**Product brief: folding chair for balconies and terraces**

**Who needs it, and why**
- People with a small balcony or terrace who eat and read outdoors and clear the space afterwards.
- One adult sits on it, without arms, at a table 720 to 750 mm high.

**Use**
- Opens and folds by hand, without tools or a catch that can be forgotten.
- Cannot fold under the sitter.
- Stays shut when carried, and when leaned on a wall.
- Folding takes 50 N at most at the seat.

**Size and mass**
- Open: within 500 x 500 mm on plan.
- Seat surface: 360 to 470 mm above the floor, at least 340 mm wide and 280 mm deep.
- Back support reaches at least 740 mm above the floor.
- Folded: 160 mm thick at most.
- Mass: 5 kg at most.

**Strength and stability**
- Rated for a 110 kg adult. The static trial is 1,600 N on the seat, with 410 N pushing on the back.
- A person who perches: 750 N, 30 mm behind the seat's front edge, must neither break nor tip it.
- A sideways push of 300 N at seat height must not loosen the frame.

**Environment**
- Stays outdoors all year, in sun and rain. Water must run off the seat.
- No coating for the owner to renew. Greying is acceptable, rust stains are not.
- Must still fold when wet.

**Volume and cost**
- 5,000 chairs a year, made in batches.
- Works cost: 35 euros at most.
- Processes and suppliers are open.

## Design

## What a sitter does to a folding frame

I start from crossed legs: a long pair runs from the front feet up to the back, and a short pair from the rear feet to the front of the seat. The crossing is 244 mm above the floor.

- **Seat trial.** 1,600 N on the four slats behind the front one acts 87 mm behind the seat's front hinge. The front feet take about 950 N and the rear feet 650 N. Moments about the crossing give the seat's pull on the short legs: (650 x 184 + 635 x 90) / 120 = about 1,470 N.
- **Back trial added.** 410 N, about 740 mm up, moves nearly all the weight to the rear feet, some 860 N each. I estimate up to 1,760 N at each rear seat support and 1,550 N at each front hinge. Both are still to be tested.
- **Perching.** 750 N sits almost over the front toes, so their position decides whether the chair tips.

## Where the seat goes when the legs close

The seat is hinged to the short legs at the front. Its rear must travel 161 mm up the long legs.

| Choice | Alternative | Why it loses |
|---|---|---|
| Seat rear slides in grooves | Swinging links | To span 161 mm a link must be at least 81 mm long. It adds two pivots a side, and room beside the rail |
| | Seat hooked over a bar | It can lift off when the chair is carried, and must be hooked on at each opening |
| Long legs lean 28° | 25° | The toes touch 39 mm behind the seat's edge, so the perching load is 9 mm ahead of them. At 28° they touch 23 mm behind, and the load is 7 mm inside |
| Seat rail above the short leg, in its plane | Rail inside the leg | The guide rod's lever grows from 9 to about 34 mm. A 12 mm rod would see 350 MPa and yield |
| Bare teak | Coated steel | The coat wears at the pivots and must be renewed |

The groove also removes the need for a catch. In the seat trial the load presses the rod down the groove with about 1,540 N in all, against its lower end. With the perching load about 170 N remains, still in the same direction.

## A groove that costs the leg little

The long leg is 23 x 40 mm. Its groove is 12.5 wide, 14 deep and 190 long, and runs along the neutral axis, so it takes only 2% of the leg's bending stiffness. The back trial bends each leg at the rod by 205 N x 394 mm = 81 Nm, or 14 MPa. The short leg is worse off: 860 N x 184 mm = 158 Nm at the crossing, about 26 MPa. Both keep the full 40 mm there.

One 12 mm stainless rod passes through both rails, so it cannot cock in them. It bears on 13 mm of groove at each end: 1,760 / (12 x 13) = 11 MPa. At the rail's face it sees 1,760 N x 8.9 mm = 16 Nm, or 92 MPa. An 8 mm rod would see over 300 MPa and yield.

The rod is longer than the gap between the uprights. It therefore enters through a hole in the groove's floor, and a glued teak plug closes the hole.

## Hanging the rail over the leg

A 3 mm stainless plate on the rail's inner face reaches down to the hinge. An M8 screw clamps plate, washer and a 10 mm sleeve into one stud, and the leg turns on the sleeve with 0.4 mm of play each side. The leg's round top clears the rail by 1 mm.

The load runs about 13.5 mm to the side of the plate's middle. The plate is slender for that moment, so the stud's 19 mm bearing in the leg must help to hold it straight. The back trial makes the moment 1,550 N x 13.5 mm = 21 Nm. The plate's share must be worked out before release, and the plate thickened if it would yield.

## Staying shut, yet folding when wet

Washers keep the legs 2 mm apart. Rail and upright are 2.4 mm apart, and the rear slats clear the uprights by 1.5 mm a side.

At each crossing two disc springs press the legs onto their washer with about 300 N. With a friction coefficient of 0.4 that gives 2 x 300 N x 0.4 x 8.7 mm = 2.1 Nm. The springs follow the wood as it swells and dries, and the bolt has thread left for tightening.

The fold ends when the short legs meet the front stretcher, 7.2° before the legs are in line. Their front edges taper by 8 mm toward the foot. Without the taper the rear feet would stand about 8 mm farther out.

## Slats and stretchers at 35 euros

The cost aim rules out cut tenons and bending forms. Each stretcher is a 28 x 15 strip whose whole section enters the leg by 19 mm. The sideways push gives 300 N x 0.42 m / 4 = 31 Nm at each joint, about 17 MPa in the strip. The upright's 5° forward curve is routed from straight strip.

Slats are 15 mm thick: 12 for the deepest blind hole and 3 of cover. With 750 N at its middle the front slat sees 750 x 354 / 4 = 66 Nm, or 33 MPa. Gaps of 13 mm drain the seat.

| Pieces | Material | Process | What it asks of the shape |
|---|---|---|---|
| Long and short legs | teak | planed strip, routed; edge holes drilled in a jig | round-cornered pockets; grain along the leg |
| Seat rails | teak | the same | a flat land for each slat |
| 9 slats | teak | planed strip, routed | one thickness, flat-bottomed blind holes |
| 2 stretchers | teak | moulded strip, cross-cut, drilled | one section, two lengths |
| Pegs, plugs | teak | sawn from round rod, chamfered | 0.1 mm under the hole, for glue |
| Guide rod | stainless 304 | sawn from bright bar, chamfered, passivated | constant diameter |
| 2 hinge plates | stainless 304 | pierced and blanked in one stroke, tumbled, passivated | flat, one shape for both sides |

At 10,000 plates a year a compound die is reasonable.

**Bought:** fluted teak dowels, wood screws, machine screws, connector bolts, sleeve nuts, washers and disc springs. All the metal is stainless.

## Building from three frames

1. Glue and screw the six slats to the rails, and screw on the hinge plates.
2. Glue and peg the rear stretcher between the short legs.
3. Glue and peg the front stretcher between the long legs, then fit the three back slats.
4. Hang the crossing washers on the noses of their sleeves, inside the long legs. Put the inner frame in, push the sleeves home with their springs, and set the bolts half a turn past snug.
5. Lower the seat on, slip in the hinge washers and fit the hinge studs.
6. Push the guide rod through one upright and both rails, and glue in the plugs.

## Against the brief

- **Plan 500 x 500:** met, 450 x 451.
- **Seat height 360 to 470:** met, 406 at the front edge to 425 at the rear.
- **Seat at least 340 x 280:** met, 381 at its narrowest and about 320 deep.
- **Back to 740:** met, 829.
- **Folded 160:** met, 138 measured square to the uprights.
- **Mass 5 kg:** met, about 4.2 kg.
- **No catch, can't fold under the sitter:** met by the direction of the load, in both the seat and perching cases.
- **Stays shut:** to be tested. Against a wall it needs a lean of about 10°.
- **Folding force 50 N:** missed by estimate if the seat is pulled straight up, with up to 64 N in the last 3°. A hand that follows the seat's edge needs 35 to 45 N. To be tested. The crossing springs must press less, and the trials must show how far they can be eased before the chair no longer stays shut. The model doesn't have this change yet: it still has the springs that press with about 300 N.
- **Seat and back trials:** to be tested, above all the hinge plate and the groove's end, where part of the pressure is across the grain. If a sum shows that this part crushes the teak, the rod needs a longer bearing.
- **Perching:** tipping met, with 7 mm in hand; strength to be tested. Weight on the very edge still tips the chair, the price of a short footprint.
- **Sideways push:** to be tested. The glued tenon is weaker than the strip, and its stress is still to be calculated.
- **Outdoors, no coating:** bare teak, stainless fittings and open gaps serve it. That the epoxy joints last outdoors isn't shown, and needs a weathering trial.
- **Folds when wet:** to be tested. Each pair of springs lies flat after another 0.45 mm, so the swelling of the 38 mm of teak it clamps must be known first.
- **5,000 a year:** not shown. Batch routing and one stamping die suit it, but the hours per chair have to be added up.
- **35 euros:** not costed. Teak, fittings and labour must be priced before release. Uncut tenons, routed curves, bare wood and standard fittings serve it.

design.py (build123d, millimetres) builds the pieces and their assembly, and ends with product, the parts list, where each made piece names the folder of its shop programs. Its other words: bodies: what moves as one, the first standing still; joins: how the copies of a body hold; joints: a tree, each at 0 in the pose drawn; holds_by: the pair that keeps a setting, or hand, or load; lifted: off the floor for this move; flexible: thin and springy; stops: copies that meet at the end of a range; loops: pins that close a linkage; order: each copy with the way it comes from, and how far; show: about six seconds of the product at work; along: threaded on before the wire is fixed; seat: steadied by a rider; carries: the load of its use; yearly: how many are made in a year; spec: the ratings, loads, sizes and flows of such a product.

FILE: design.py
"""Slatted teak folding chair: two crossed frames, and a seat whose rear rod slides in the uprights."""
from math import asin, atan, atan2, cos, degrees, radians, sin, tan

from build123d import *


LEFT, RIGHT = -1, 1
SIDES = (LEFT, RIGHT)
EDGE_R = 2  # eased edges
CORNER_R = 2.5  # eased corners

# Legs: places on a leg are measured along it from the crossing pivot
FRAME_W = 430  # over the long legs
LEG_T = 23
LEG_W = 40
CROSS_Z = 244  # height of the crossing pivot
LONG_LEAN = 28  # brings the toes under the middle of the front slat
SHORT_LEAN = 37
TOE_R = 3
KNEE_AT, KNEE_ANGLE, KNEE_R = 370, 5, 800  # above the groove the upright curves forward
UPRIGHT_L = 258  # above the knee
UPRIGHT_TOP_W = 30
UPRIGHT_R = 15  # rear corner of the top
HINGE_AT = 150  # seat hinge on the short leg
LEG_TOP_R = 16  # the short leg tapers to a round top
FOOT_TAPER = 8  # of the short leg's front edge, so that it folds closer
TAPER_R = 300  # blends a taper into the edge
GUIDE_AT = 146  # guide rod in the lower end of its groove
GROOVE_W = 12.5
GROOVE_DEPTH = 14
GROOVE_TO = 330  # upper end, beyond the rod's travel

# Stretchers: the whole section is let into the leg as its tenon, and the mortise's floor sets the frame's width
STRETCHER_W, STRETCHER_T, STRETCHER_R = 28, 15, 3
FRONT_STRETCHER_AT = (-166, 4)
REAR_STRETCHER_AT = (-213, -3)
TENON_L = 19
TENON_PLAY = 0.2  # for the glue

# Slats
SLAT_T = 15
SLAT_W = 40
TOP_SLAT_L, TOP_SLAT_W, TOP_SLAT_R = 450, 54, 12
BACK_SLAT_L = 437
BACK_TOP = 265  # upper edge of the top slat, above the knee
BACK_GAP = 21
SEAT_SLAT_L = 381
SHORT_FLARE_L = (388, 397)  # rear edge, front edge
LONG_FLARE_L = (400, 411)
FRONT_SLAT_L, FRONT_SLAT_W, FRONT_SLAT_R = (419, 424), 54, 14
SEAT_GAP = 13
SEAT_TILTS = (-4, -4, 0, 4, 0, -15)  # rear to front: how each slat rises toward the front
HINGE_SLAT, HINGE_SLAT_AT = 4, 8  # the level slat that lies over the hinge, and its middle behind the hinge

# Seat rails: places on a rail are measured rearward and up from the hinge
RAIL_T = 25
RAIL_TOP = 43  # over the hinge
RAIL_UNDER_ROD = 24  # from the guide rod to the corner that the underside sweeps round
RAIL_NOSE = 19  # depth at the front end
RAIL_TAIL = 28  # depth at the rear end
RAIL_FRONT_INSET = 10
RAIL_REAR_INSET = 1
RAIL_BLEND_R = 40  # between the lands of the slats
RAIL_SWEEP_R = 120  # of the underside
RUN_GAP = 1  # between leg top and rail

# Joints in wood are wiped with solvent and glued with epoxy. A fluted dowel places each end of a slat, and a screw from behind holds it
FIXING_PITCH = 20  # from screw to dowel
DOWEL_D, DOWEL_L, DOWEL_IN_SLAT, FLUTES, FLUTE_R = 6, 25, 10.5, 12, 0.4
WOOD_SCREW_D, WOOD_SCREW_L, WOOD_SCREW_IN_SLAT = 3.5, 30, 11.5
PILOT_D, PILOT_DEPTH, SHANK_HOLE, HEAD_HOLE = 2.5, 12, 3.7, 8
PEG_AT = 8  # from the leg's inner face
PEG_L, SHORT_PEG_L = 34, 28
GLUE_LINE = 0.1  # pegs and plugs are this much under their holes
GLUE_ROOM = 1  # under the end of a dowel or peg
LEAD_IN = 1  # chamfer of dowels, pegs and plugs
DRILL_POINT = 118

# Fittings, all stainless, threaded M6 x 1 and M8 x 1.25 (ISO 261); every machine screw is thread-locked
M6, M8 = 6, 8
PITCH, KEY_AF = {M6: 1, M8: 1.25}, {M6: 4, M8: 5}
SCREW_L, SCREW_HEAD = 20, {M6: (10.5, 3.3), M8: (14, 4.4)}  # ISO 7380
SLEEVE_D, NUT_HEAD, SLEEVE_BLIND = {M6: 8, M8: 10}, {M6: (17, 2), M8: (18, 2.3)}, {M6: 3, M8: 3.7}  # sleeve nuts
SLEEVE_HOLE = {m: d + 0.2 for m, d in SLEEVE_D.items()}
NUT_SINK_D = {m: d + 1 for m, (d, _) in NUT_HEAD.items()}
WASHER_BORE, WASHER_D, WASHER_T = 8.4, 24, 2  # ISO 7093 M8

# Crossing: the bolt stops short of its sleeve's end and draws the legs onto the washer through two disc springs.
# Set half a turn past snug, they are half flat and press with 300 N; that friction keeps the chair folded
BOLT_L, BOLT_THREAD_L, BOLT_SHANK_D = 30, 28, 5.3  # the plain shank ends short of the sleeve's mouth
BOLT_HEAD_D, BOLT_HEAD_H, BOLT_SOCKET = 14.5, 2, 2.6
BOLT_SINK_D, BOLT_SINK = 16, 2.5
CROSS_SLEEVE_L, CROSS_SINK = 40, 5.5
DISC_D, DISC_BORE, DISC_T, DISC_CONE = 16, 8.2, 0.6, 0.45  # DIN 2093 B, drawn unloaded
DISC_FITTED = DISC_T + DISC_CONE / 2
SPRING_SEAT_D, SPRING_SEAT_T = 16, 1.6  # ISO 7089 M8

# Seat hinge: an M8 screw clamps plate, washer and sleeve into one stud, and the short leg turns on the sleeve
PLATE_T, PLATE_R, PLATE_HOLE, PIVOT_HOLE = 3, 12, 6.6, 8.4
PLATE_RISE = 30  # from the pivot to the two M6 screws
SLEEVE_L, RAIL_SINK = 20, 2.5
HINGE_PLAY = 0.4  # on each side of the leg, so that wet wood doesn't bind
HINGE_SINK = LEG_T + 2 * HINGE_PLAY - SLEEVE_L

# Guide rod: it runs through both rails, so that it can't cock in them. It goes in, and is driven out, through plugged holes in the uprights
ROD_D, ROD_HOLE, ROD_CHAMFER = 12, 12.2, 0.5
ROD_PLAY = 0.5  # over the floor of each groove
PLUG_L = LEG_T - GROOVE_DEPTH


def polar(length, angle):
    return Vector(length * cos(radians(angle)), length * sin(radians(angle)))


# Inner faces, from the middle of the chair
LONG_X = FRAME_W / 2 - LEG_T
SHORT_X = LONG_X - WASHER_T - LEG_T
RAIL_X = SHORT_X - HINGE_PLAY - WASHER_T
ROD_L = 2 * (LONG_X + GROOVE_DEPTH - ROD_PLAY)

# The upright's front edge above the knee, and the short leg's front edge below the pivot
KNEE = Plane((KNEE_AT, LEG_W / 2), polar(1, KNEE_ANGLE))
FOOT_Y = LEG_W / 2 - FOOT_TAPER
FOOT_SLOPE = FOOT_TAPER / (CROSS_Z / cos(radians(SHORT_LEAN)) - FOOT_Y * tan(radians(SHORT_LEAN)))

# The linkage from the side: rearward and up from the crossing pivot
HINGE = polar(HINGE_AT, 90 + SHORT_LEAN)
GUIDE = polar(GUIDE_AT, 90 - LONG_LEAN)
RAIL_ROD = GUIDE - HINGE
# Folded, the short legs lie on the upper rear edge of the front stretcher
STOP = Vector(FRONT_STRETCHER_AT) + Vector(STRETCHER_W / 2 - STRETCHER_R, STRETCHER_R - STRETCHER_T / 2)
SHUT = degrees(asin((LEG_W / 2 * cos(atan(FOOT_SLOPE)) + STRETCHER_R) / STOP.length) + atan2(-STOP.Y, -STOP.X) - atan(FOOT_SLOPE))
FOLD = LONG_LEAN + SHORT_LEAN - SHUT
RAIL_SHUT = degrees(asin(polar(HINGE_AT, SHUT).Y / RAIL_ROD.length))
SEAT_TURN = FOLD + 90 - LONG_LEAN - RAIL_SHUT - degrees(atan2(RAIL_ROD.Y, RAIL_ROD.X))  # against the short legs
GROOVE_FROM = GUIDE_AT - ROD_D / 2
PLUG_AT = (GROOVE_FROM + GROOVE_W / 2, 0)

# Rear or upper edge of each slat, and its screw and dowel from that edge
SEAT_PITCH = SLAT_W + SEAT_GAP
BACK_EDGES = [BACK_TOP] + [BACK_TOP - TOP_SLAT_W - BACK_GAP - i * (SLAT_W + BACK_GAP) for i in range(2)]
SLAT_FIXINGS = [(SLAT_W - FIXING_PITCH) / 2, (SLAT_W + FIXING_PITCH) / 2]
TOP_FIXINGS = [TOP_SLAT_W - d for d in SLAT_FIXINGS]
BACK_FIXINGS = [TOP_FIXINGS, SLAT_FIXINGS, SLAT_FIXINGS]
SEAT_FIXINGS = [SLAT_FIXINGS[::-1]] + [SLAT_FIXINGS] * 5  # the rear slat is turned round, which keeps its screws from the rails' ends
BACK_FIXING_X = LONG_X + LEG_T / 2
SEAT_FIXING_X = RAIL_X + RAIL_T / 2
DOWEL_DEPTH = DOWEL_L - DOWEL_IN_SLAT + GLUE_ROOM
HEAD_DEPTH = WOOD_SCREW_L - WOOD_SCREW_IN_SLAT  # of a screw's head under the slat
SINK_DEPTH = HEAD_DEPTH + HEAD_HOLE / 2 - WOOD_SCREW_D  # where its 90 degree seat begins
PLATE_SCREWS = [(HINGE_SLAT_AT + s * SEAT_PITCH / 2, PLATE_RISE) for s in (-1, 1)]  # under the gaps, clear of the slats' fixings

# The rail's top is a chain of flat lands, one a slat, that meet in the middle of the gaps
LAND_STEPS = [polar(SEAT_PITCH, 180 - tilt) for tilt in SEAT_TILTS]
LAND_START = Vector(HINGE_SLAT_AT + SEAT_PITCH / 2, RAIL_TOP) - sum(LAND_STEPS[:HINGE_SLAT], Vector())
LAND_JOINTS = [sum(LAND_STEPS[:i], LAND_START) for i in range(len(SEAT_TILTS))]

# A slat's seat on the member under it: x across the slat from its rear or upper edge, z out of the member
SEAT_LANDS = [Plane(joint + polar(SEAT_GAP / 2, 180 - tilt), polar(1, 180 - tilt), polar(1, 90 - tilt)) for joint, tilt in zip(LAND_JOINTS, SEAT_TILTS)]
BACK_LANDS = [Plane(KNEE.from_local_coords((edge, 0)), -KNEE.x_dir, KNEE.y_dir) for edge in BACK_EDGES]

# Mouths of the holes in the members' edges, z out of the wood
RAIL_SCREWS, RAIL_DOWELS = ([land.location * Pos(d, 0) for land, d in zip(SEAT_LANDS, row)] for row in zip(*SEAT_FIXINGS))
BACK_SCREWS, BACK_DOWELS = ([land.location * Pos(d, 0) for land, d in zip(BACK_LANDS, row)] for row in zip(*BACK_FIXINGS))
LONG_PEG = Pos(FRONT_STRETCHER_AT[0], -LEG_W / 2) * Rot(X=90)  # from behind
SHORT_PEG = Pos(REAR_STRETCHER_AT[0], LEG_W / 2 + REAR_STRETCHER_AT[0] * FOOT_SLOPE) * Rot(X=-90)

ON = (Align.CENTER, Align.CENTER, Align.MIN)
UNDER = (Align.CENTER, Align.CENTER, Align.MAX)


def rounded_outline(points, radii):
    with BuildSketch() as outline:
        with BuildLine():
            FilletPolyline(*points, radius=radii, close=True)
        make_face()
    return outline.sketch


def eased_board(outline, thickness):
    """A board lying on z = 0, with the edges of both faces eased."""
    with BuildPart() as board:
        extrude(outline, amount=thickness, dir=(0, 0, 1))
        levels = board.edges().group_by(Axis.Z)
        fillet(levels[0] + levels[-1], EDGE_R)
    return board.part


def drilled_hole(depth):
    """What the dowel drill takes out below z = 0."""
    r = DOWEL_D / 2
    with BuildPart() as hole:
        with BuildSketch(Plane.XZ):
            Polygon((0, r), (0, -depth - r / tan(radians(DRILL_POINT / 2))), (r, -depth), (r, r), align=None)
        revolve(axis=Axis.Z)
    return hole.part


def screw_hole():
    """Through a member from its far edge: a counterbore, the seat of the head, and the shank's hole up to the slat on z = 0."""
    head, shank = HEAD_HOLE / 2, SHANK_HOLE / 2
    with BuildPart() as hole:
        with BuildSketch(Plane.XZ):
            Polygon((0, 0), (0, -2 * LEG_W), (head, -2 * LEG_W), (head, -SINK_DEPTH), (shank, head - shank - SINK_DEPTH), (shank, 0), align=None)
        revolve(axis=Axis.Z)
    return hole.part


def mortise():
    with BuildPart() as pocket:
        with BuildSketch():
            RectangleRounded(STRETCHER_W + TENON_PLAY, STRETCHER_T + TENON_PLAY, STRETCHER_R)
        extrude(amount=TENON_L)
    return pocket.part


def foot_corners(lean, front=LEG_W / 2):
    """Where the front and rear edges of a leaning leg meet the floor."""
    return [(-CROSS_Z / cos(radians(lean)) - y * tan(radians(lean)), y) for y in (front, -LEG_W / 2)]


def handed(part, side):
    """Legs and rails are drawn for the right side, with the inner face on z = 0."""
    return part if side == RIGHT else part.mirror(Plane.XY)


def long_leg_outline():
    top = [KNEE.from_local_coords((UPRIGHT_L, y)) for y in (-UPRIGHT_TOP_W, 0)]
    return rounded_outline([*foot_corners(LONG_LEAN), (KNEE_AT, -LEG_W / 2), *top, KNEE.origin], [TOE_R, TOE_R, KNEE_R, UPRIGHT_R, CORNER_R, KNEE_R])


def make_long_leg(side):
    with BuildPart() as leg:
        add(eased_board(long_leg_outline(), LEG_T))
        with BuildSketch(), Locations(((GROOVE_FROM + GROOVE_TO) / 2, 0)):
            SlotOverall(GROOVE_TO - GROOVE_FROM, GROOVE_W)
        extrude(amount=GROOVE_DEPTH, mode=Mode.SUBTRACT)
        with Locations(PLUG_AT):
            Hole(GROOVE_W / 2)
        with Locations(FRONT_STRETCHER_AT):
            add(mortise(), mode=Mode.SUBTRACT)
        with Locations((0, 0, LEG_T)):
            CounterBoreHole(SLEEVE_HOLE[M6] / 2, NUT_SINK_D[M6] / 2, CROSS_SINK)
        with Locations((0, 0, LEG_T / 2)):
            with Locations(*BACK_DOWELS):
                add(drilled_hole(DOWEL_DEPTH), mode=Mode.SUBTRACT)
            with Locations(*BACK_SCREWS):
                add(screw_hole(), mode=Mode.SUBTRACT)
        with Locations(Pos(Z=PEG_AT) * LONG_PEG):
            add(drilled_hole(PEG_L + GLUE_ROOM), mode=Mode.SUBTRACT)
    return handed(leg.part, side)


def short_leg_outline():
    taper = degrees(asin((LEG_W / 2 - LEG_TOP_R) / HINGE_AT))
    waist, top = polar(LEG_W / 2, 90), Vector(HINGE_AT, 0) + polar(LEG_TOP_R, 90 - taper)
    with BuildSketch() as outline:
        with BuildLine():
            Polyline(top, waist, *foot_corners(-SHORT_LEAN, FOOT_Y), (waist.X, -waist.Y), (top.X, -top.Y))
            ThreePointArc((top.X, -top.Y), (HINGE_AT + LEG_TOP_R, 0), top)
        make_face()
        fillet(outline.vertices().sort_by(Axis.X)[:2], TOE_R)
        fillet(outline.vertices().filter_by_position(Axis.X, -1, 1), TAPER_R)
    return outline.sketch


def make_short_leg(side):
    with BuildPart() as leg:
        add(eased_board(short_leg_outline(), LEG_T))
        with Locations(REAR_STRETCHER_AT):
            add(mortise(), mode=Mode.SUBTRACT)
        with Locations(Rot(X=180)):
            CounterBoreHole(SLEEVE_HOLE[M6] / 2, BOLT_SINK_D / 2, BOLT_SINK)
        with Locations((HINGE_AT, 0, LEG_T)):
            CounterBoreHole(SLEEVE_HOLE[M8] / 2, NUT_SINK_D[M8] / 2, HINGE_SINK)
        with Locations(Pos(Z=PEG_AT) * SHORT_PEG):
            add(drilled_hole(SHORT_PEG_L + GLUE_ROOM), mode=Mode.SUBTRACT)
    return handed(leg.part, side)


def rail_outline():
    rear = SEAT_LANDS[0].from_local_coords((RAIL_REAR_INSET, 0, 0))
    front = SEAT_LANDS[-1].from_local_coords((FRONT_SLAT_W - RAIL_FRONT_INSET, 0, 0))
    bends = [joint for joint, a, b in zip(LAND_JOINTS[1:], SEAT_TILTS, SEAT_TILTS[1:]) if a != b]
    over_leg = [(x, LEG_TOP_R + RUN_GAP) for x in (LAND_JOINTS[-1].X, SEAT_PITCH)]
    underside = [(front.X, front.Y - RAIL_NOSE), *over_leg, (RAIL_ROD.X, RAIL_ROD.Y - RAIL_UNDER_ROD), (rear.X, rear.Y - RAIL_TAIL)]
    radii = [CORNER_R, *[RAIL_BLEND_R] * len(bends), CORNER_R, CORNER_R, *[RAIL_SWEEP_R] * 3, CORNER_R]
    return rounded_outline([rear, *bends, front, *underside], radii)


def make_seat_rail(side):
    with BuildPart() as rail:
        add(eased_board(rail_outline(), RAIL_T))
        with Locations((0, 0, RAIL_T)), Locations(*PLATE_SCREWS):
            CounterBoreHole(SLEEVE_HOLE[M6] / 2, NUT_SINK_D[M6] / 2, RAIL_SINK)
        with Locations(RAIL_ROD):
            Hole(ROD_HOLE / 2)
        with Locations((0, 0, RAIL_T / 2)):
            with Locations(*RAIL_DOWELS):
                add(drilled_hole(DOWEL_DEPTH), mode=Mode.SUBTRACT)
            with Locations(*RAIL_SCREWS):
                add(screw_hole(), mode=Mode.SUBTRACT)
    return handed(rail.part, side)


def make_stretcher(leg_x):
    with BuildPart() as stretcher:
        with BuildSketch(Plane.YZ):
            RectangleRounded(STRETCHER_W, STRETCHER_T, STRETCHER_R)
        extrude(amount=leg_x + TENON_L, both=True)
        with GridLocations(2 * (leg_x + PEG_AT), 0, 2, 1):
            Hole(DOWEL_D / 2)
    return stretcher.part


def make_front_stretcher():
    return make_stretcher(LONG_X)


def make_rear_stretcher():
    return make_stretcher(SHORT_X)


# Slats: rear and front length, width, rear and front corner radius, and the fixings along and across
TOP_SLAT = ((TOP_SLAT_L, TOP_SLAT_L), TOP_SLAT_W, (TOP_SLAT_R, TOP_SLAT_R), BACK_FIXING_X, TOP_FIXINGS)
BACK_SLAT = ((BACK_SLAT_L, BACK_SLAT_L), SLAT_W, (CORNER_R, CORNER_R), BACK_FIXING_X, SLAT_FIXINGS)
SEAT_SLAT = ((SEAT_SLAT_L, SEAT_SLAT_L), SLAT_W, (CORNER_R, CORNER_R), SEAT_FIXING_X, SLAT_FIXINGS)
SHORT_FLARED_SLAT = (SHORT_FLARE_L, SLAT_W, (CORNER_R, CORNER_R), SEAT_FIXING_X, SLAT_FIXINGS)
LONG_FLARED_SLAT = (LONG_FLARE_L, SLAT_W, (CORNER_R, CORNER_R), SEAT_FIXING_X, SLAT_FIXINGS)
FRONT_SLAT = (FRONT_SLAT_L, FRONT_SLAT_W, (CORNER_R, FRONT_SLAT_R), SEAT_FIXING_X, SLAT_FIXINGS)


def slat_outline(lengths, width, radii):
    rear, front = lengths[0] / 2, lengths[1] / 2
    return rounded_outline([(rear, 0), (-rear, 0), (-front, -width), (front, -width)], [radii[0], radii[0], radii[1], radii[1]])


def make_slat(lengths, width, radii, fixing_x, fixings):
    """The hidden face lies on z = 0, the rear or upper edge on y = 0."""
    with BuildPart() as slat:
        add(eased_board(slat_outline(lengths, width, radii), SLAT_T))
        for y, d, depth in zip(fixings, (PILOT_D, DOWEL_D), (PILOT_DEPTH, DOWEL_IN_SLAT + GLUE_ROOM)):
            with Locations(*[(side * fixing_x, -y) for side in SIDES]):
                Cylinder(d / 2, depth, align=ON, mode=Mode.SUBTRACT)
    return slat.part


def make_dowel():
    with BuildPart() as dowel:
        Cylinder(DOWEL_D / 2, DOWEL_L, align=UNDER)
        chamfer(dowel.edges().filter_by(GeomType.CIRCLE), LEAD_IN)
        with PolarLocations(DOWEL_D / 2, FLUTES, start_angle=180 / FLUTES):
            Cylinder(FLUTE_R, DOWEL_L, align=UNDER, mode=Mode.SUBTRACT)
    return dowel.part


def make_peg(length, hole=DOWEL_D):
    """Its outer end, on z = 0, is sanded flush."""
    with BuildPart() as peg:
        Cylinder((hole - GLUE_LINE) / 2, length, align=UNDER)
        chamfer(peg.edges().sort_by(Axis.Z)[0], LEAD_IN)
    return peg.part


def make_plug():
    return make_peg(PLUG_L, GROOVE_W)


def make_guide_rod():
    with BuildPart() as rod:
        Cylinder(ROD_D / 2, ROD_L, align=UNDER)
        chamfer(rod.edges().filter_by(GeomType.CIRCLE), ROD_CHAMFER)
    return rod.part


def hinge_plate_outline():
    with BuildSketch() as outline:
        Polygon((0, 0), *PLATE_SCREWS[::-1], align=None)
        offset(amount=PLATE_R)
    return outline.sketch


def make_hinge_plate():
    with BuildPart() as plate:
        extrude(hinge_plate_outline(), amount=PLATE_T)
        Hole(PIVOT_HOLE / 2)
        with Locations(*PLATE_SCREWS):
            Hole(PLATE_HOLE / 2)
    return plate.part


def socket(m, top, depth):
    with BuildPart() as hexagon:
        with BuildSketch(Plane.XY.offset(top)):
            RegularPolygon(KEY_AF[m] / 2, 6, major_radius=False)
        extrude(amount=-depth)
    return hexagon.part


def make_screw(m):
    d, high = SCREW_HEAD[m]
    rim, crown = (d / 2, 0.15 * high), (0.6 * KEY_AF[m], high)
    with BuildPart() as screw:
        with BuildSketch(Plane.XZ):
            with BuildLine():
                Polyline(crown, (0, high), (0, 0), (d / 2, 0), rim)
                RadiusArc(rim, crown, -m)
            make_face()
        revolve(axis=Axis.Z)
        Cylinder(m / 2, SCREW_L, align=UNDER)
        chamfer(screw.edges().sort_by(Axis.Z)[0], 0.6)
        add(socket(m, high, KEY_AF[m] / 2), mode=Mode.SUBTRACT)
    return screw.part


def make_wood_screw():
    r = WOOD_SCREW_D / 2
    with BuildPart() as screw:
        with BuildSketch(Plane.XZ):
            Polygon((0, 0), (0, -WOOD_SCREW_L), (r, 2.4 * r - WOOD_SCREW_L), (r, -r), (2 * r, 0), align=None)
        revolve(axis=Axis.Z)
        for turn in (0, 90):  # cross recess
            Box(1.8 * r, r / 2, 0.8 * r, rotation=(0, 0, turn), align=UNDER, mode=Mode.SUBTRACT)
    return screw.part


def make_connector_bolt():
    with BuildPart() as bolt:
        Cylinder(BOLT_HEAD_D / 2, BOLT_HEAD_H, align=ON)
        fillet(bolt.edges().sort_by(Axis.Z)[-1], BOLT_HEAD_H / 2)
        Cylinder(BOLT_SHANK_D / 2, BOLT_L - BOLT_THREAD_L, align=UNDER)
        with Locations((0, 0, -BOLT_L)):
            Cylinder(M6 / 2, BOLT_THREAD_L, align=ON)
        chamfer(bolt.edges().sort_by(Axis.Z)[0], 0.6)
        add(socket(M6, BOLT_HEAD_H, BOLT_SOCKET), mode=Mode.SUBTRACT)
    return bolt.part

def make_sleeve_nut(m, length):
    d, high = NUT_HEAD[m]
    with BuildPart() as nut:
        Cylinder(d / 2, high, align=ON)
        fillet(nut.edges().sort_by(Axis.Z)[-1], high / 2)
        Cylinder(SLEEVE_D[m] / 2, length, align=UNDER)
        chamfer(nut.edges().sort_by(Axis.Z)[0], 0.3)
        with Locations((0, 0, -SLEEVE_BLIND[m])):
            Cylinder(m / 2, length, align=UNDER, mode=Mode.SUBTRACT)
        add(socket(m, high, KEY_AF[m]), mode=Mode.SUBTRACT)
    return nut.part


def make_washer(d, thickness):
    with BuildPart() as washer:
        Cylinder(d / 2, thickness, align=ON)
        Hole(WASHER_BORE / 2)
    return washer.part


def make_disc_spring():
    """Its inner edge stands on z = 0, against the other disc of the pair."""
    with BuildPart() as disc:
        with BuildSketch(Plane.XZ):
            Polygon((DISC_BORE / 2, 0), (DISC_D / 2, DISC_CONE), (DISC_D / 2, DISC_CONE + DISC_T), (DISC_BORE / 2, DISC_T), align=None)
        revolve(axis=Axis.Z)
    return disc.part


# The three members in the chair's middle plane: x along the member, z to the right
SIDE_VIEW = Plane.YZ.location * Pos(0, CROSS_Z)
LONG = SIDE_VIEW * Rot(Z=90 - LONG_LEAN)
SHORT = SIDE_VIEW * Rot(Z=90 + SHORT_LEAN)
RAIL = SIDE_VIEW * Pos(HINGE)


def beside(place, side, x, facing=1):
    """A place moved x to one side of the chair; its z looks outward, or inward with facing -1."""
    return Pos(side * x, 0) * place * Rot(Y=90 - 90 * side * facing)


def on_land(member, land):
    return member * land.location * Rot(Z=90)


if __name__ == "__main__":
    back_slat, seat_slat = make_slat(*BACK_SLAT), make_slat(*SEAT_SLAT)
    dowel, wood_screw, peg, short_peg, plug = make_dowel(), make_wood_screw(), make_peg(PEG_L), make_peg(SHORT_PEG_L), make_plug()
    plate, screw, hinge_screw, bolt, disc = make_hinge_plate(), make_screw(M6), make_screw(M8), make_connector_bolt(), make_disc_spring()
    cross_nut, hinge_nut, rail_nut = make_sleeve_nut(M6, CROSS_SLEEVE_L), make_sleeve_nut(M8, SLEEVE_L), make_sleeve_nut(M6, SLEEVE_L)
    washer, spring_seat = make_washer(WASHER_D, WASHER_T), make_washer(SPRING_SEAT_D, SPRING_SEAT_T)
    sink_x = LONG_X + LEG_T - CROSS_SINK
    discs_x = sink_x + SPRING_SEAT_T + DISC_FITTED
    assembly = Compound(children=[
        Pos(-LONG_X, 0) * LONG * make_long_leg(LEFT),  # Long leg left-1
        Pos(LONG_X, 0) * LONG * make_long_leg(RIGHT),  # Long leg right-1
        LONG * Pos(FRONT_STRETCHER_AT) * Rot(X=-90) * Rot(Z=90) * make_front_stretcher(),  # Front stretcher-1
        on_land(LONG, BACK_LANDS[0]) * make_slat(*TOP_SLAT),  # Top slat-1
        *[on_land(LONG, land) * back_slat for land in BACK_LANDS[1:]],  # Back slat
        Pos(-SHORT_X, 0) * SHORT * make_short_leg(LEFT),  # Short leg left-1
        Pos(SHORT_X, 0) * SHORT * make_short_leg(RIGHT),  # Short leg right-1
        SHORT * Pos(REAR_STRETCHER_AT) * Rot(X=-90) * Rot(Z=90) * make_rear_stretcher(),  # Rear stretcher-1
        Pos(-RAIL_X, 0) * RAIL * make_seat_rail(LEFT),  # Seat rail left-1
        Pos(RAIL_X, 0) * RAIL * make_seat_rail(RIGHT),  # Seat rail right-1
        on_land(RAIL, SEAT_LANDS[0]) * Pos(0, -SLAT_W) * Rot(Z=180) * seat_slat,  # Seat slat-1
        on_land(RAIL, SEAT_LANDS[1]) * seat_slat,  # Seat slat-2
        on_land(RAIL, SEAT_LANDS[2]) * seat_slat,  # Seat slat-3
        on_land(RAIL, SEAT_LANDS[3]) * make_slat(*SHORT_FLARED_SLAT),  # Short flared slat-1
        on_land(RAIL, SEAT_LANDS[4]) * make_slat(*LONG_FLARED_SLAT),  # Long flared slat-1
        on_land(RAIL, SEAT_LANDS[5]) * make_slat(*FRONT_SLAT),  # Front slat-1
        *[Pos(s * BACK_FIXING_X, 0) * LONG * at * Pos(Z=DOWEL_IN_SLAT) * dowel for at in BACK_DOWELS for s in SIDES],  # Dowel
        *[Pos(s * SEAT_FIXING_X, 0) * RAIL * at * Pos(Z=DOWEL_IN_SLAT) * dowel for at in RAIL_DOWELS for s in SIDES],  # Dowel
        *[Pos(s * BACK_FIXING_X, 0) * LONG * at * Pos(Z=-HEAD_DEPTH) * Rot(X=180) * wood_screw for at in BACK_SCREWS for s in SIDES],  # Wood screw
        *[Pos(s * SEAT_FIXING_X, 0) * RAIL * at * Pos(Z=-HEAD_DEPTH) * Rot(X=180) * wood_screw for at in RAIL_SCREWS for s in SIDES],  # Wood screw
        *[Pos(s * (LONG_X + PEG_AT), 0) * LONG * LONG_PEG * peg for s in SIDES],  # Peg
        *[Pos(s * (SHORT_X + PEG_AT), 0) * SHORT * SHORT_PEG * short_peg for s in SIDES],  # Short peg
        Pos(ROD_L / 2, 0) * RAIL * Pos(RAIL_ROD) * make_guide_rod(),  # Guide rod-1
        *[beside(LONG * Pos(PLUG_AT), s, LONG_X + LEG_T) * plug for s in SIDES],  # Plug
        *[Pos(x, 0) * RAIL * plate for x in (-RAIL_X, RAIL_X - PLATE_T)],  # Hinge plate
        *[beside(RAIL * Pos(at), s, RAIL_X - PLATE_T, -1) * screw for at in PLATE_SCREWS for s in SIDES],  # Screw
        *[beside(RAIL * Pos(at), s, RAIL_X + RAIL_T - RAIL_SINK) * rail_nut for at in PLATE_SCREWS for s in SIDES],  # Rail sleeve nut
        *[beside(RAIL, s, RAIL_X - PLATE_T, -1) * hinge_screw for s in SIDES],  # Hinge screw
        *[beside(RAIL, s, RAIL_X + WASHER_T + SLEEVE_L) * hinge_nut for s in SIDES],  # Hinge sleeve nut
        *[beside(LONG, s, SHORT_X + BOLT_SINK, -1) * bolt for s in SIDES],  # Connector bolt
        *[beside(LONG, s, sink_x) * spring_seat for s in SIDES],  # Spring seat
        *[beside(LONG, s, discs_x, facing) * disc for facing in (-1, 1) for s in SIDES],  # Disc spring
        *[beside(LONG, s, discs_x + DISC_FITTED) * cross_nut for s in SIDES],  # Crossing sleeve nut
        *[beside(LONG, s, LONG_X - WASHER_T) * washer for s in SIDES],  # Washer
        *[beside(RAIL, s, RAIL_X) * washer for s in SIDES],  # Washer
    ])


def copies(name, first, last):
    return [f"{name}-{n}" for n in range(first, last + 1)]


def way(place, x=0, y=0, z=0):
    """A direction of a member, in the chair's frame."""
    return list((place * Pos(x, y, z)).position - place.position)


def from_sides(name, first, inside=False):
    """Steps for a pair of fittings, put in from outside the chair or from inside it."""
    return [{"put": [f"{name}-{first + i}"], "from": [-s if inside else s, 0, 0], "travel": 50} for i, s in enumerate(SIDES)]


def from_right(*names):
    """Steps that close a frame, from its left leg to its right."""
    return [{"put": [name], "from": [1, 0, 0], "travel": 30} for name in names]


LONG_LEGS = ["Long leg left-1", "Long leg right-1"]
SHORT_LEGS = ["Short leg left-1", "Short leg right-1"]
RAILS = ["Seat rail left-1", "Seat rail right-1"]
PEGS, SHORT_PEGS = copies("Peg", 1, 2), copies("Short peg", 1, 2)
SCREWS = copies("Connector bolt", 1, 2) + copies("Hinge screw", 1, 2) + copies("Screw", 1, 4)
NUTS = copies("Crossing sleeve nut", 1, 2) + copies("Hinge sleeve nut", 1, 2) + copies("Rail sleeve nut", 1, 4)
BACK_SLATS = ["Top slat-1", *copies("Back slat", 1, 2)]
SEAT_SLATS = [*copies("Seat slat", 1, 3), "Short flared slat-1", "Long flared slat-1", "Front slat-1"]
DOWELS_OF, SCREWS_OF = ({slat: copies(name, 2 * i + 1, 2 * i + 2) for i, slat in enumerate(BACK_SLATS + SEAT_SLATS)} for name in ("Dowel", "Wood screw"))
WOODEN = ["Long leg left", "Long leg right", "Short leg left", "Short leg right", "Seat rail left", "Seat rail right", "Front stretcher", "Rear stretcher",
          "Top slat", "Back slat", "Seat slat", "Short flared slat", "Long flared slat", "Front slat", "Peg", "Short peg", "Plug"]
TEAK = {"material": "teak", "finish": "teak"}
STAINLESS = {"material": "stainless steel 304", "finish": "stainless steel"}

joins = []
for slats, members in ((BACK_SLATS, LONG_LEGS), (SEAT_SLATS, RAILS)):
    for slat in slats:
        joins += [[slat, member, "glue"] for member in members]
        joins += [[name, other, "glue"] for name, member in zip(DOWELS_OF[slat], members) for other in (slat, member)]
for leg, stretcher, name in zip(LONG_LEGS + SHORT_LEGS, ["Front stretcher-1"] * 2 + ["Rear stretcher-1"] * 2, PEGS + SHORT_PEGS):
    joins += [[stretcher, leg, "glue"], [name, leg, "glue"], [name, stretcher, "glue"]]
joins += [[name, leg, "glue"] for name, leg in zip(copies("Plug", 1, 2), LONG_LEGS)]
joins += [[screw, nut, "glue"] for screw, nut in zip(SCREWS, NUTS)]  # thread locker, which a key can undo


def slat_steps(slats, member, lands):
    return [{"put": put, "from": way(member * land.location, z=z), "travel": 60}
            for slat, land in zip(slats, lands) for put, z in ((DOWELS_OF[slat], 1), ([slat], 1), (SCREWS_OF[slat], -1))]


def thread(m, male, tip, end):
    return [{"male": male, "d": m, "pitch": PITCH[m], "from": [0, 0, -tip], "to": [0, 0, -end]}]


def bought_nut(m, length):
    return {"bought": f"sleeve nut M{m} x {length}, flat head {NUT_HEAD[m][0]}, hexagon socket {KEY_AF[m]}, stainless A2", **STAINLESS,
            "threads": thread(m, False, length, SLEEVE_BLIND[m])}


product = {
    "name": "Slatted teak folding chair",
    "yearly": 5000,
    "pieces": {
        **{name: {"folder": name.lower().replace(" ", "_"), **TEAK} for name in WOODEN},
        "Hinge plate": {"folder": "hinge_plate", **STAINLESS},
        "Guide rod": {"folder": "guide_rod", **STAINLESS},
        "Dowel": {"bought": f"wood dowel {DOWEL_D} x {DOWEL_L}, teak, fluted", **TEAK},
        "Wood screw": {"bought": f"WOOD {WOOD_SCREW_D}x{WOOD_SCREW_L}", **STAINLESS},
        "Screw": {"bought": f"ISO7380 M6x{SCREW_L}", **STAINLESS},
        "Hinge screw": {"bought": f"ISO7380 M8x{SCREW_L}", **STAINLESS},
        "Connector bolt": {"bought": f"furniture connector bolt M6 x {BOLT_L}, 4 mm hex socket, stainless A2", **STAINLESS, "threads": thread(M6, True, BOLT_L, BOLT_L - BOLT_THREAD_L)},
        "Crossing sleeve nut": bought_nut(M6, CROSS_SLEEVE_L),
        "Hinge sleeve nut": bought_nut(M8, SLEEVE_L),
        "Rail sleeve nut": bought_nut(M6, SLEEVE_L),
        "Washer": {"bought": f"large washer ISO7093 M8, {WASHER_D} x {WASHER_T}, stainless A2", **STAINLESS},
        "Spring seat": {"bought": "ISO7089 M8", **STAINLESS},
        "Disc spring": {"bought": f"disc spring DIN 2093 B, {DISC_D} x {DISC_BORE} x {DISC_T}, 410 N, stainless", "material": "stainless spring steel 301",
                        "finish": "stainless steel", "flexible": True},
    },
    "bodies": {
        "outer frame": LONG_LEGS,
        "inner frame": [*SHORT_LEGS, "Rear stretcher-1", *SHORT_PEGS],
        "seat": [*RAILS, *SEAT_SLATS, *[name for slat in SEAT_SLATS for name in DOWELS_OF[slat] + SCREWS_OF[slat]], "Guide rod-1",
                 *copies("Hinge plate", 1, 2), *SCREWS[2:], *NUTS[2:], *copies("Washer", 3, 4)],
    },
    "joins": joins,
    # Open, weight keeps the rod on its stops. Folded, the friction of the crossing pivots keeps the chair shut
    "joints": [
        {"name": "fold", "type": "hinge", "on": "outer frame", "moves": "inner frame", "at": list(LONG.position), "axis": [-1, 0, 0], "range": [0, FOLD],
         "lifted": True, "holds_by": ["Washer-1", "Short leg left-1"]},
        {"name": "seat", "type": "hinge", "on": "inner frame", "moves": "seat", "at": list(RAIL.position), "axis": [1, 0, 0], "range": [0, SEAT_TURN],
         "lifted": True},
    ],
    "loops": [{"between": ["outer frame", "seat"], "type": "slot", "at": list((RAIL * Pos(RAIL_ROD)).position), "axis": [1, 0, 0], "along": way(LONG, x=1)}],
    "stops": [*[{"joint": "fold", "at": 0, "between": ["Guide rod-1", leg]} for leg in LONG_LEGS],
              *[{"joint": "fold", "at": FOLD, "between": [leg, "Front stretcher-1"]} for leg in SHORT_LEGS]],
    # Both frames and the seat are glued, squared and sanded on their own
    "order": [
        {"group": "seat", "steps": [
            {"put": RAILS}, *slat_steps(SEAT_SLATS, RAIL, SEAT_LANDS), *from_sides("Rail sleeve nut", 1), *from_sides("Rail sleeve nut", 3),
            *from_sides("Hinge plate", 1, inside=True), *from_sides("Screw", 1, inside=True), *from_sides("Screw", 3, inside=True)]},
        {"group": "inner frame", "steps": [
            {"put": SHORT_LEGS[:1]}, *from_right("Rear stretcher-1", SHORT_LEGS[1]), {"put": SHORT_PEGS, "from": way(SHORT, y=1), "travel": 45}]},
        {"put": LONG_LEGS[:1]}, *from_right("Front stretcher-1", LONG_LEGS[1]), {"put": PEGS, "from": way(LONG, y=-1), "travel": 45},
        *slat_steps(BACK_SLATS, LONG, BACK_LANDS),
        # Each crossing washer hangs on the nose of its sleeve while the inner frame goes in; then the sleeve is pushed home
        *from_sides("Washer", 1, inside=True), {"put": ["@inner frame"], "from": [0, 1, 0], "travel": 400},
        *from_sides("Spring seat", 1), *from_sides("Disc spring", 1), *from_sides("Disc spring", 3), *from_sides("Crossing sleeve nut", 1),
        *from_sides("Connector bolt", 1, inside=True),
        {"put": ["@seat"], "path": [[0, 0, 50], [0, -400, 0]]},
        {"put": copies("Washer", 3, 4), "from": [0, -1, -1], "travel": 60}, *from_sides("Hinge screw", 1, inside=True), *from_sides("Hinge sleeve nut", 1),
        {"put": ["Guide rod-1"], "from": [1, 0, 0], "travel": FRAME_W}, *from_sides("Plug", 1),
    ],
    "show": [{"move": {"fold": FOLD}, "seconds": 2.5}, {"move": {"fold": FOLD}, "seconds": 1}, {"move": {"fold": 0}, "seconds": 2.5}],
    "carries": [{"on": SEAT_SLATS[1:5], "newtons": 1600},  # the static trial of a chair rated for 110 kg
                {"on": ["Front slat-1"], "newtons": 750}],  # a sitter who perches
    "spec": {"size": [450, 450, 830], "grams": 4200,
             "loads": [{"on": "Back slat-1", "newtons": 410, "way": way(LONG * KNEE.location, y=-1)}],
             "work": [{"drive": "fold", "by": "hand", "out": "seat", "travel": SEAT_TURN}]},  # in use the hand lifts the seat's rear edge and the legs follow
}
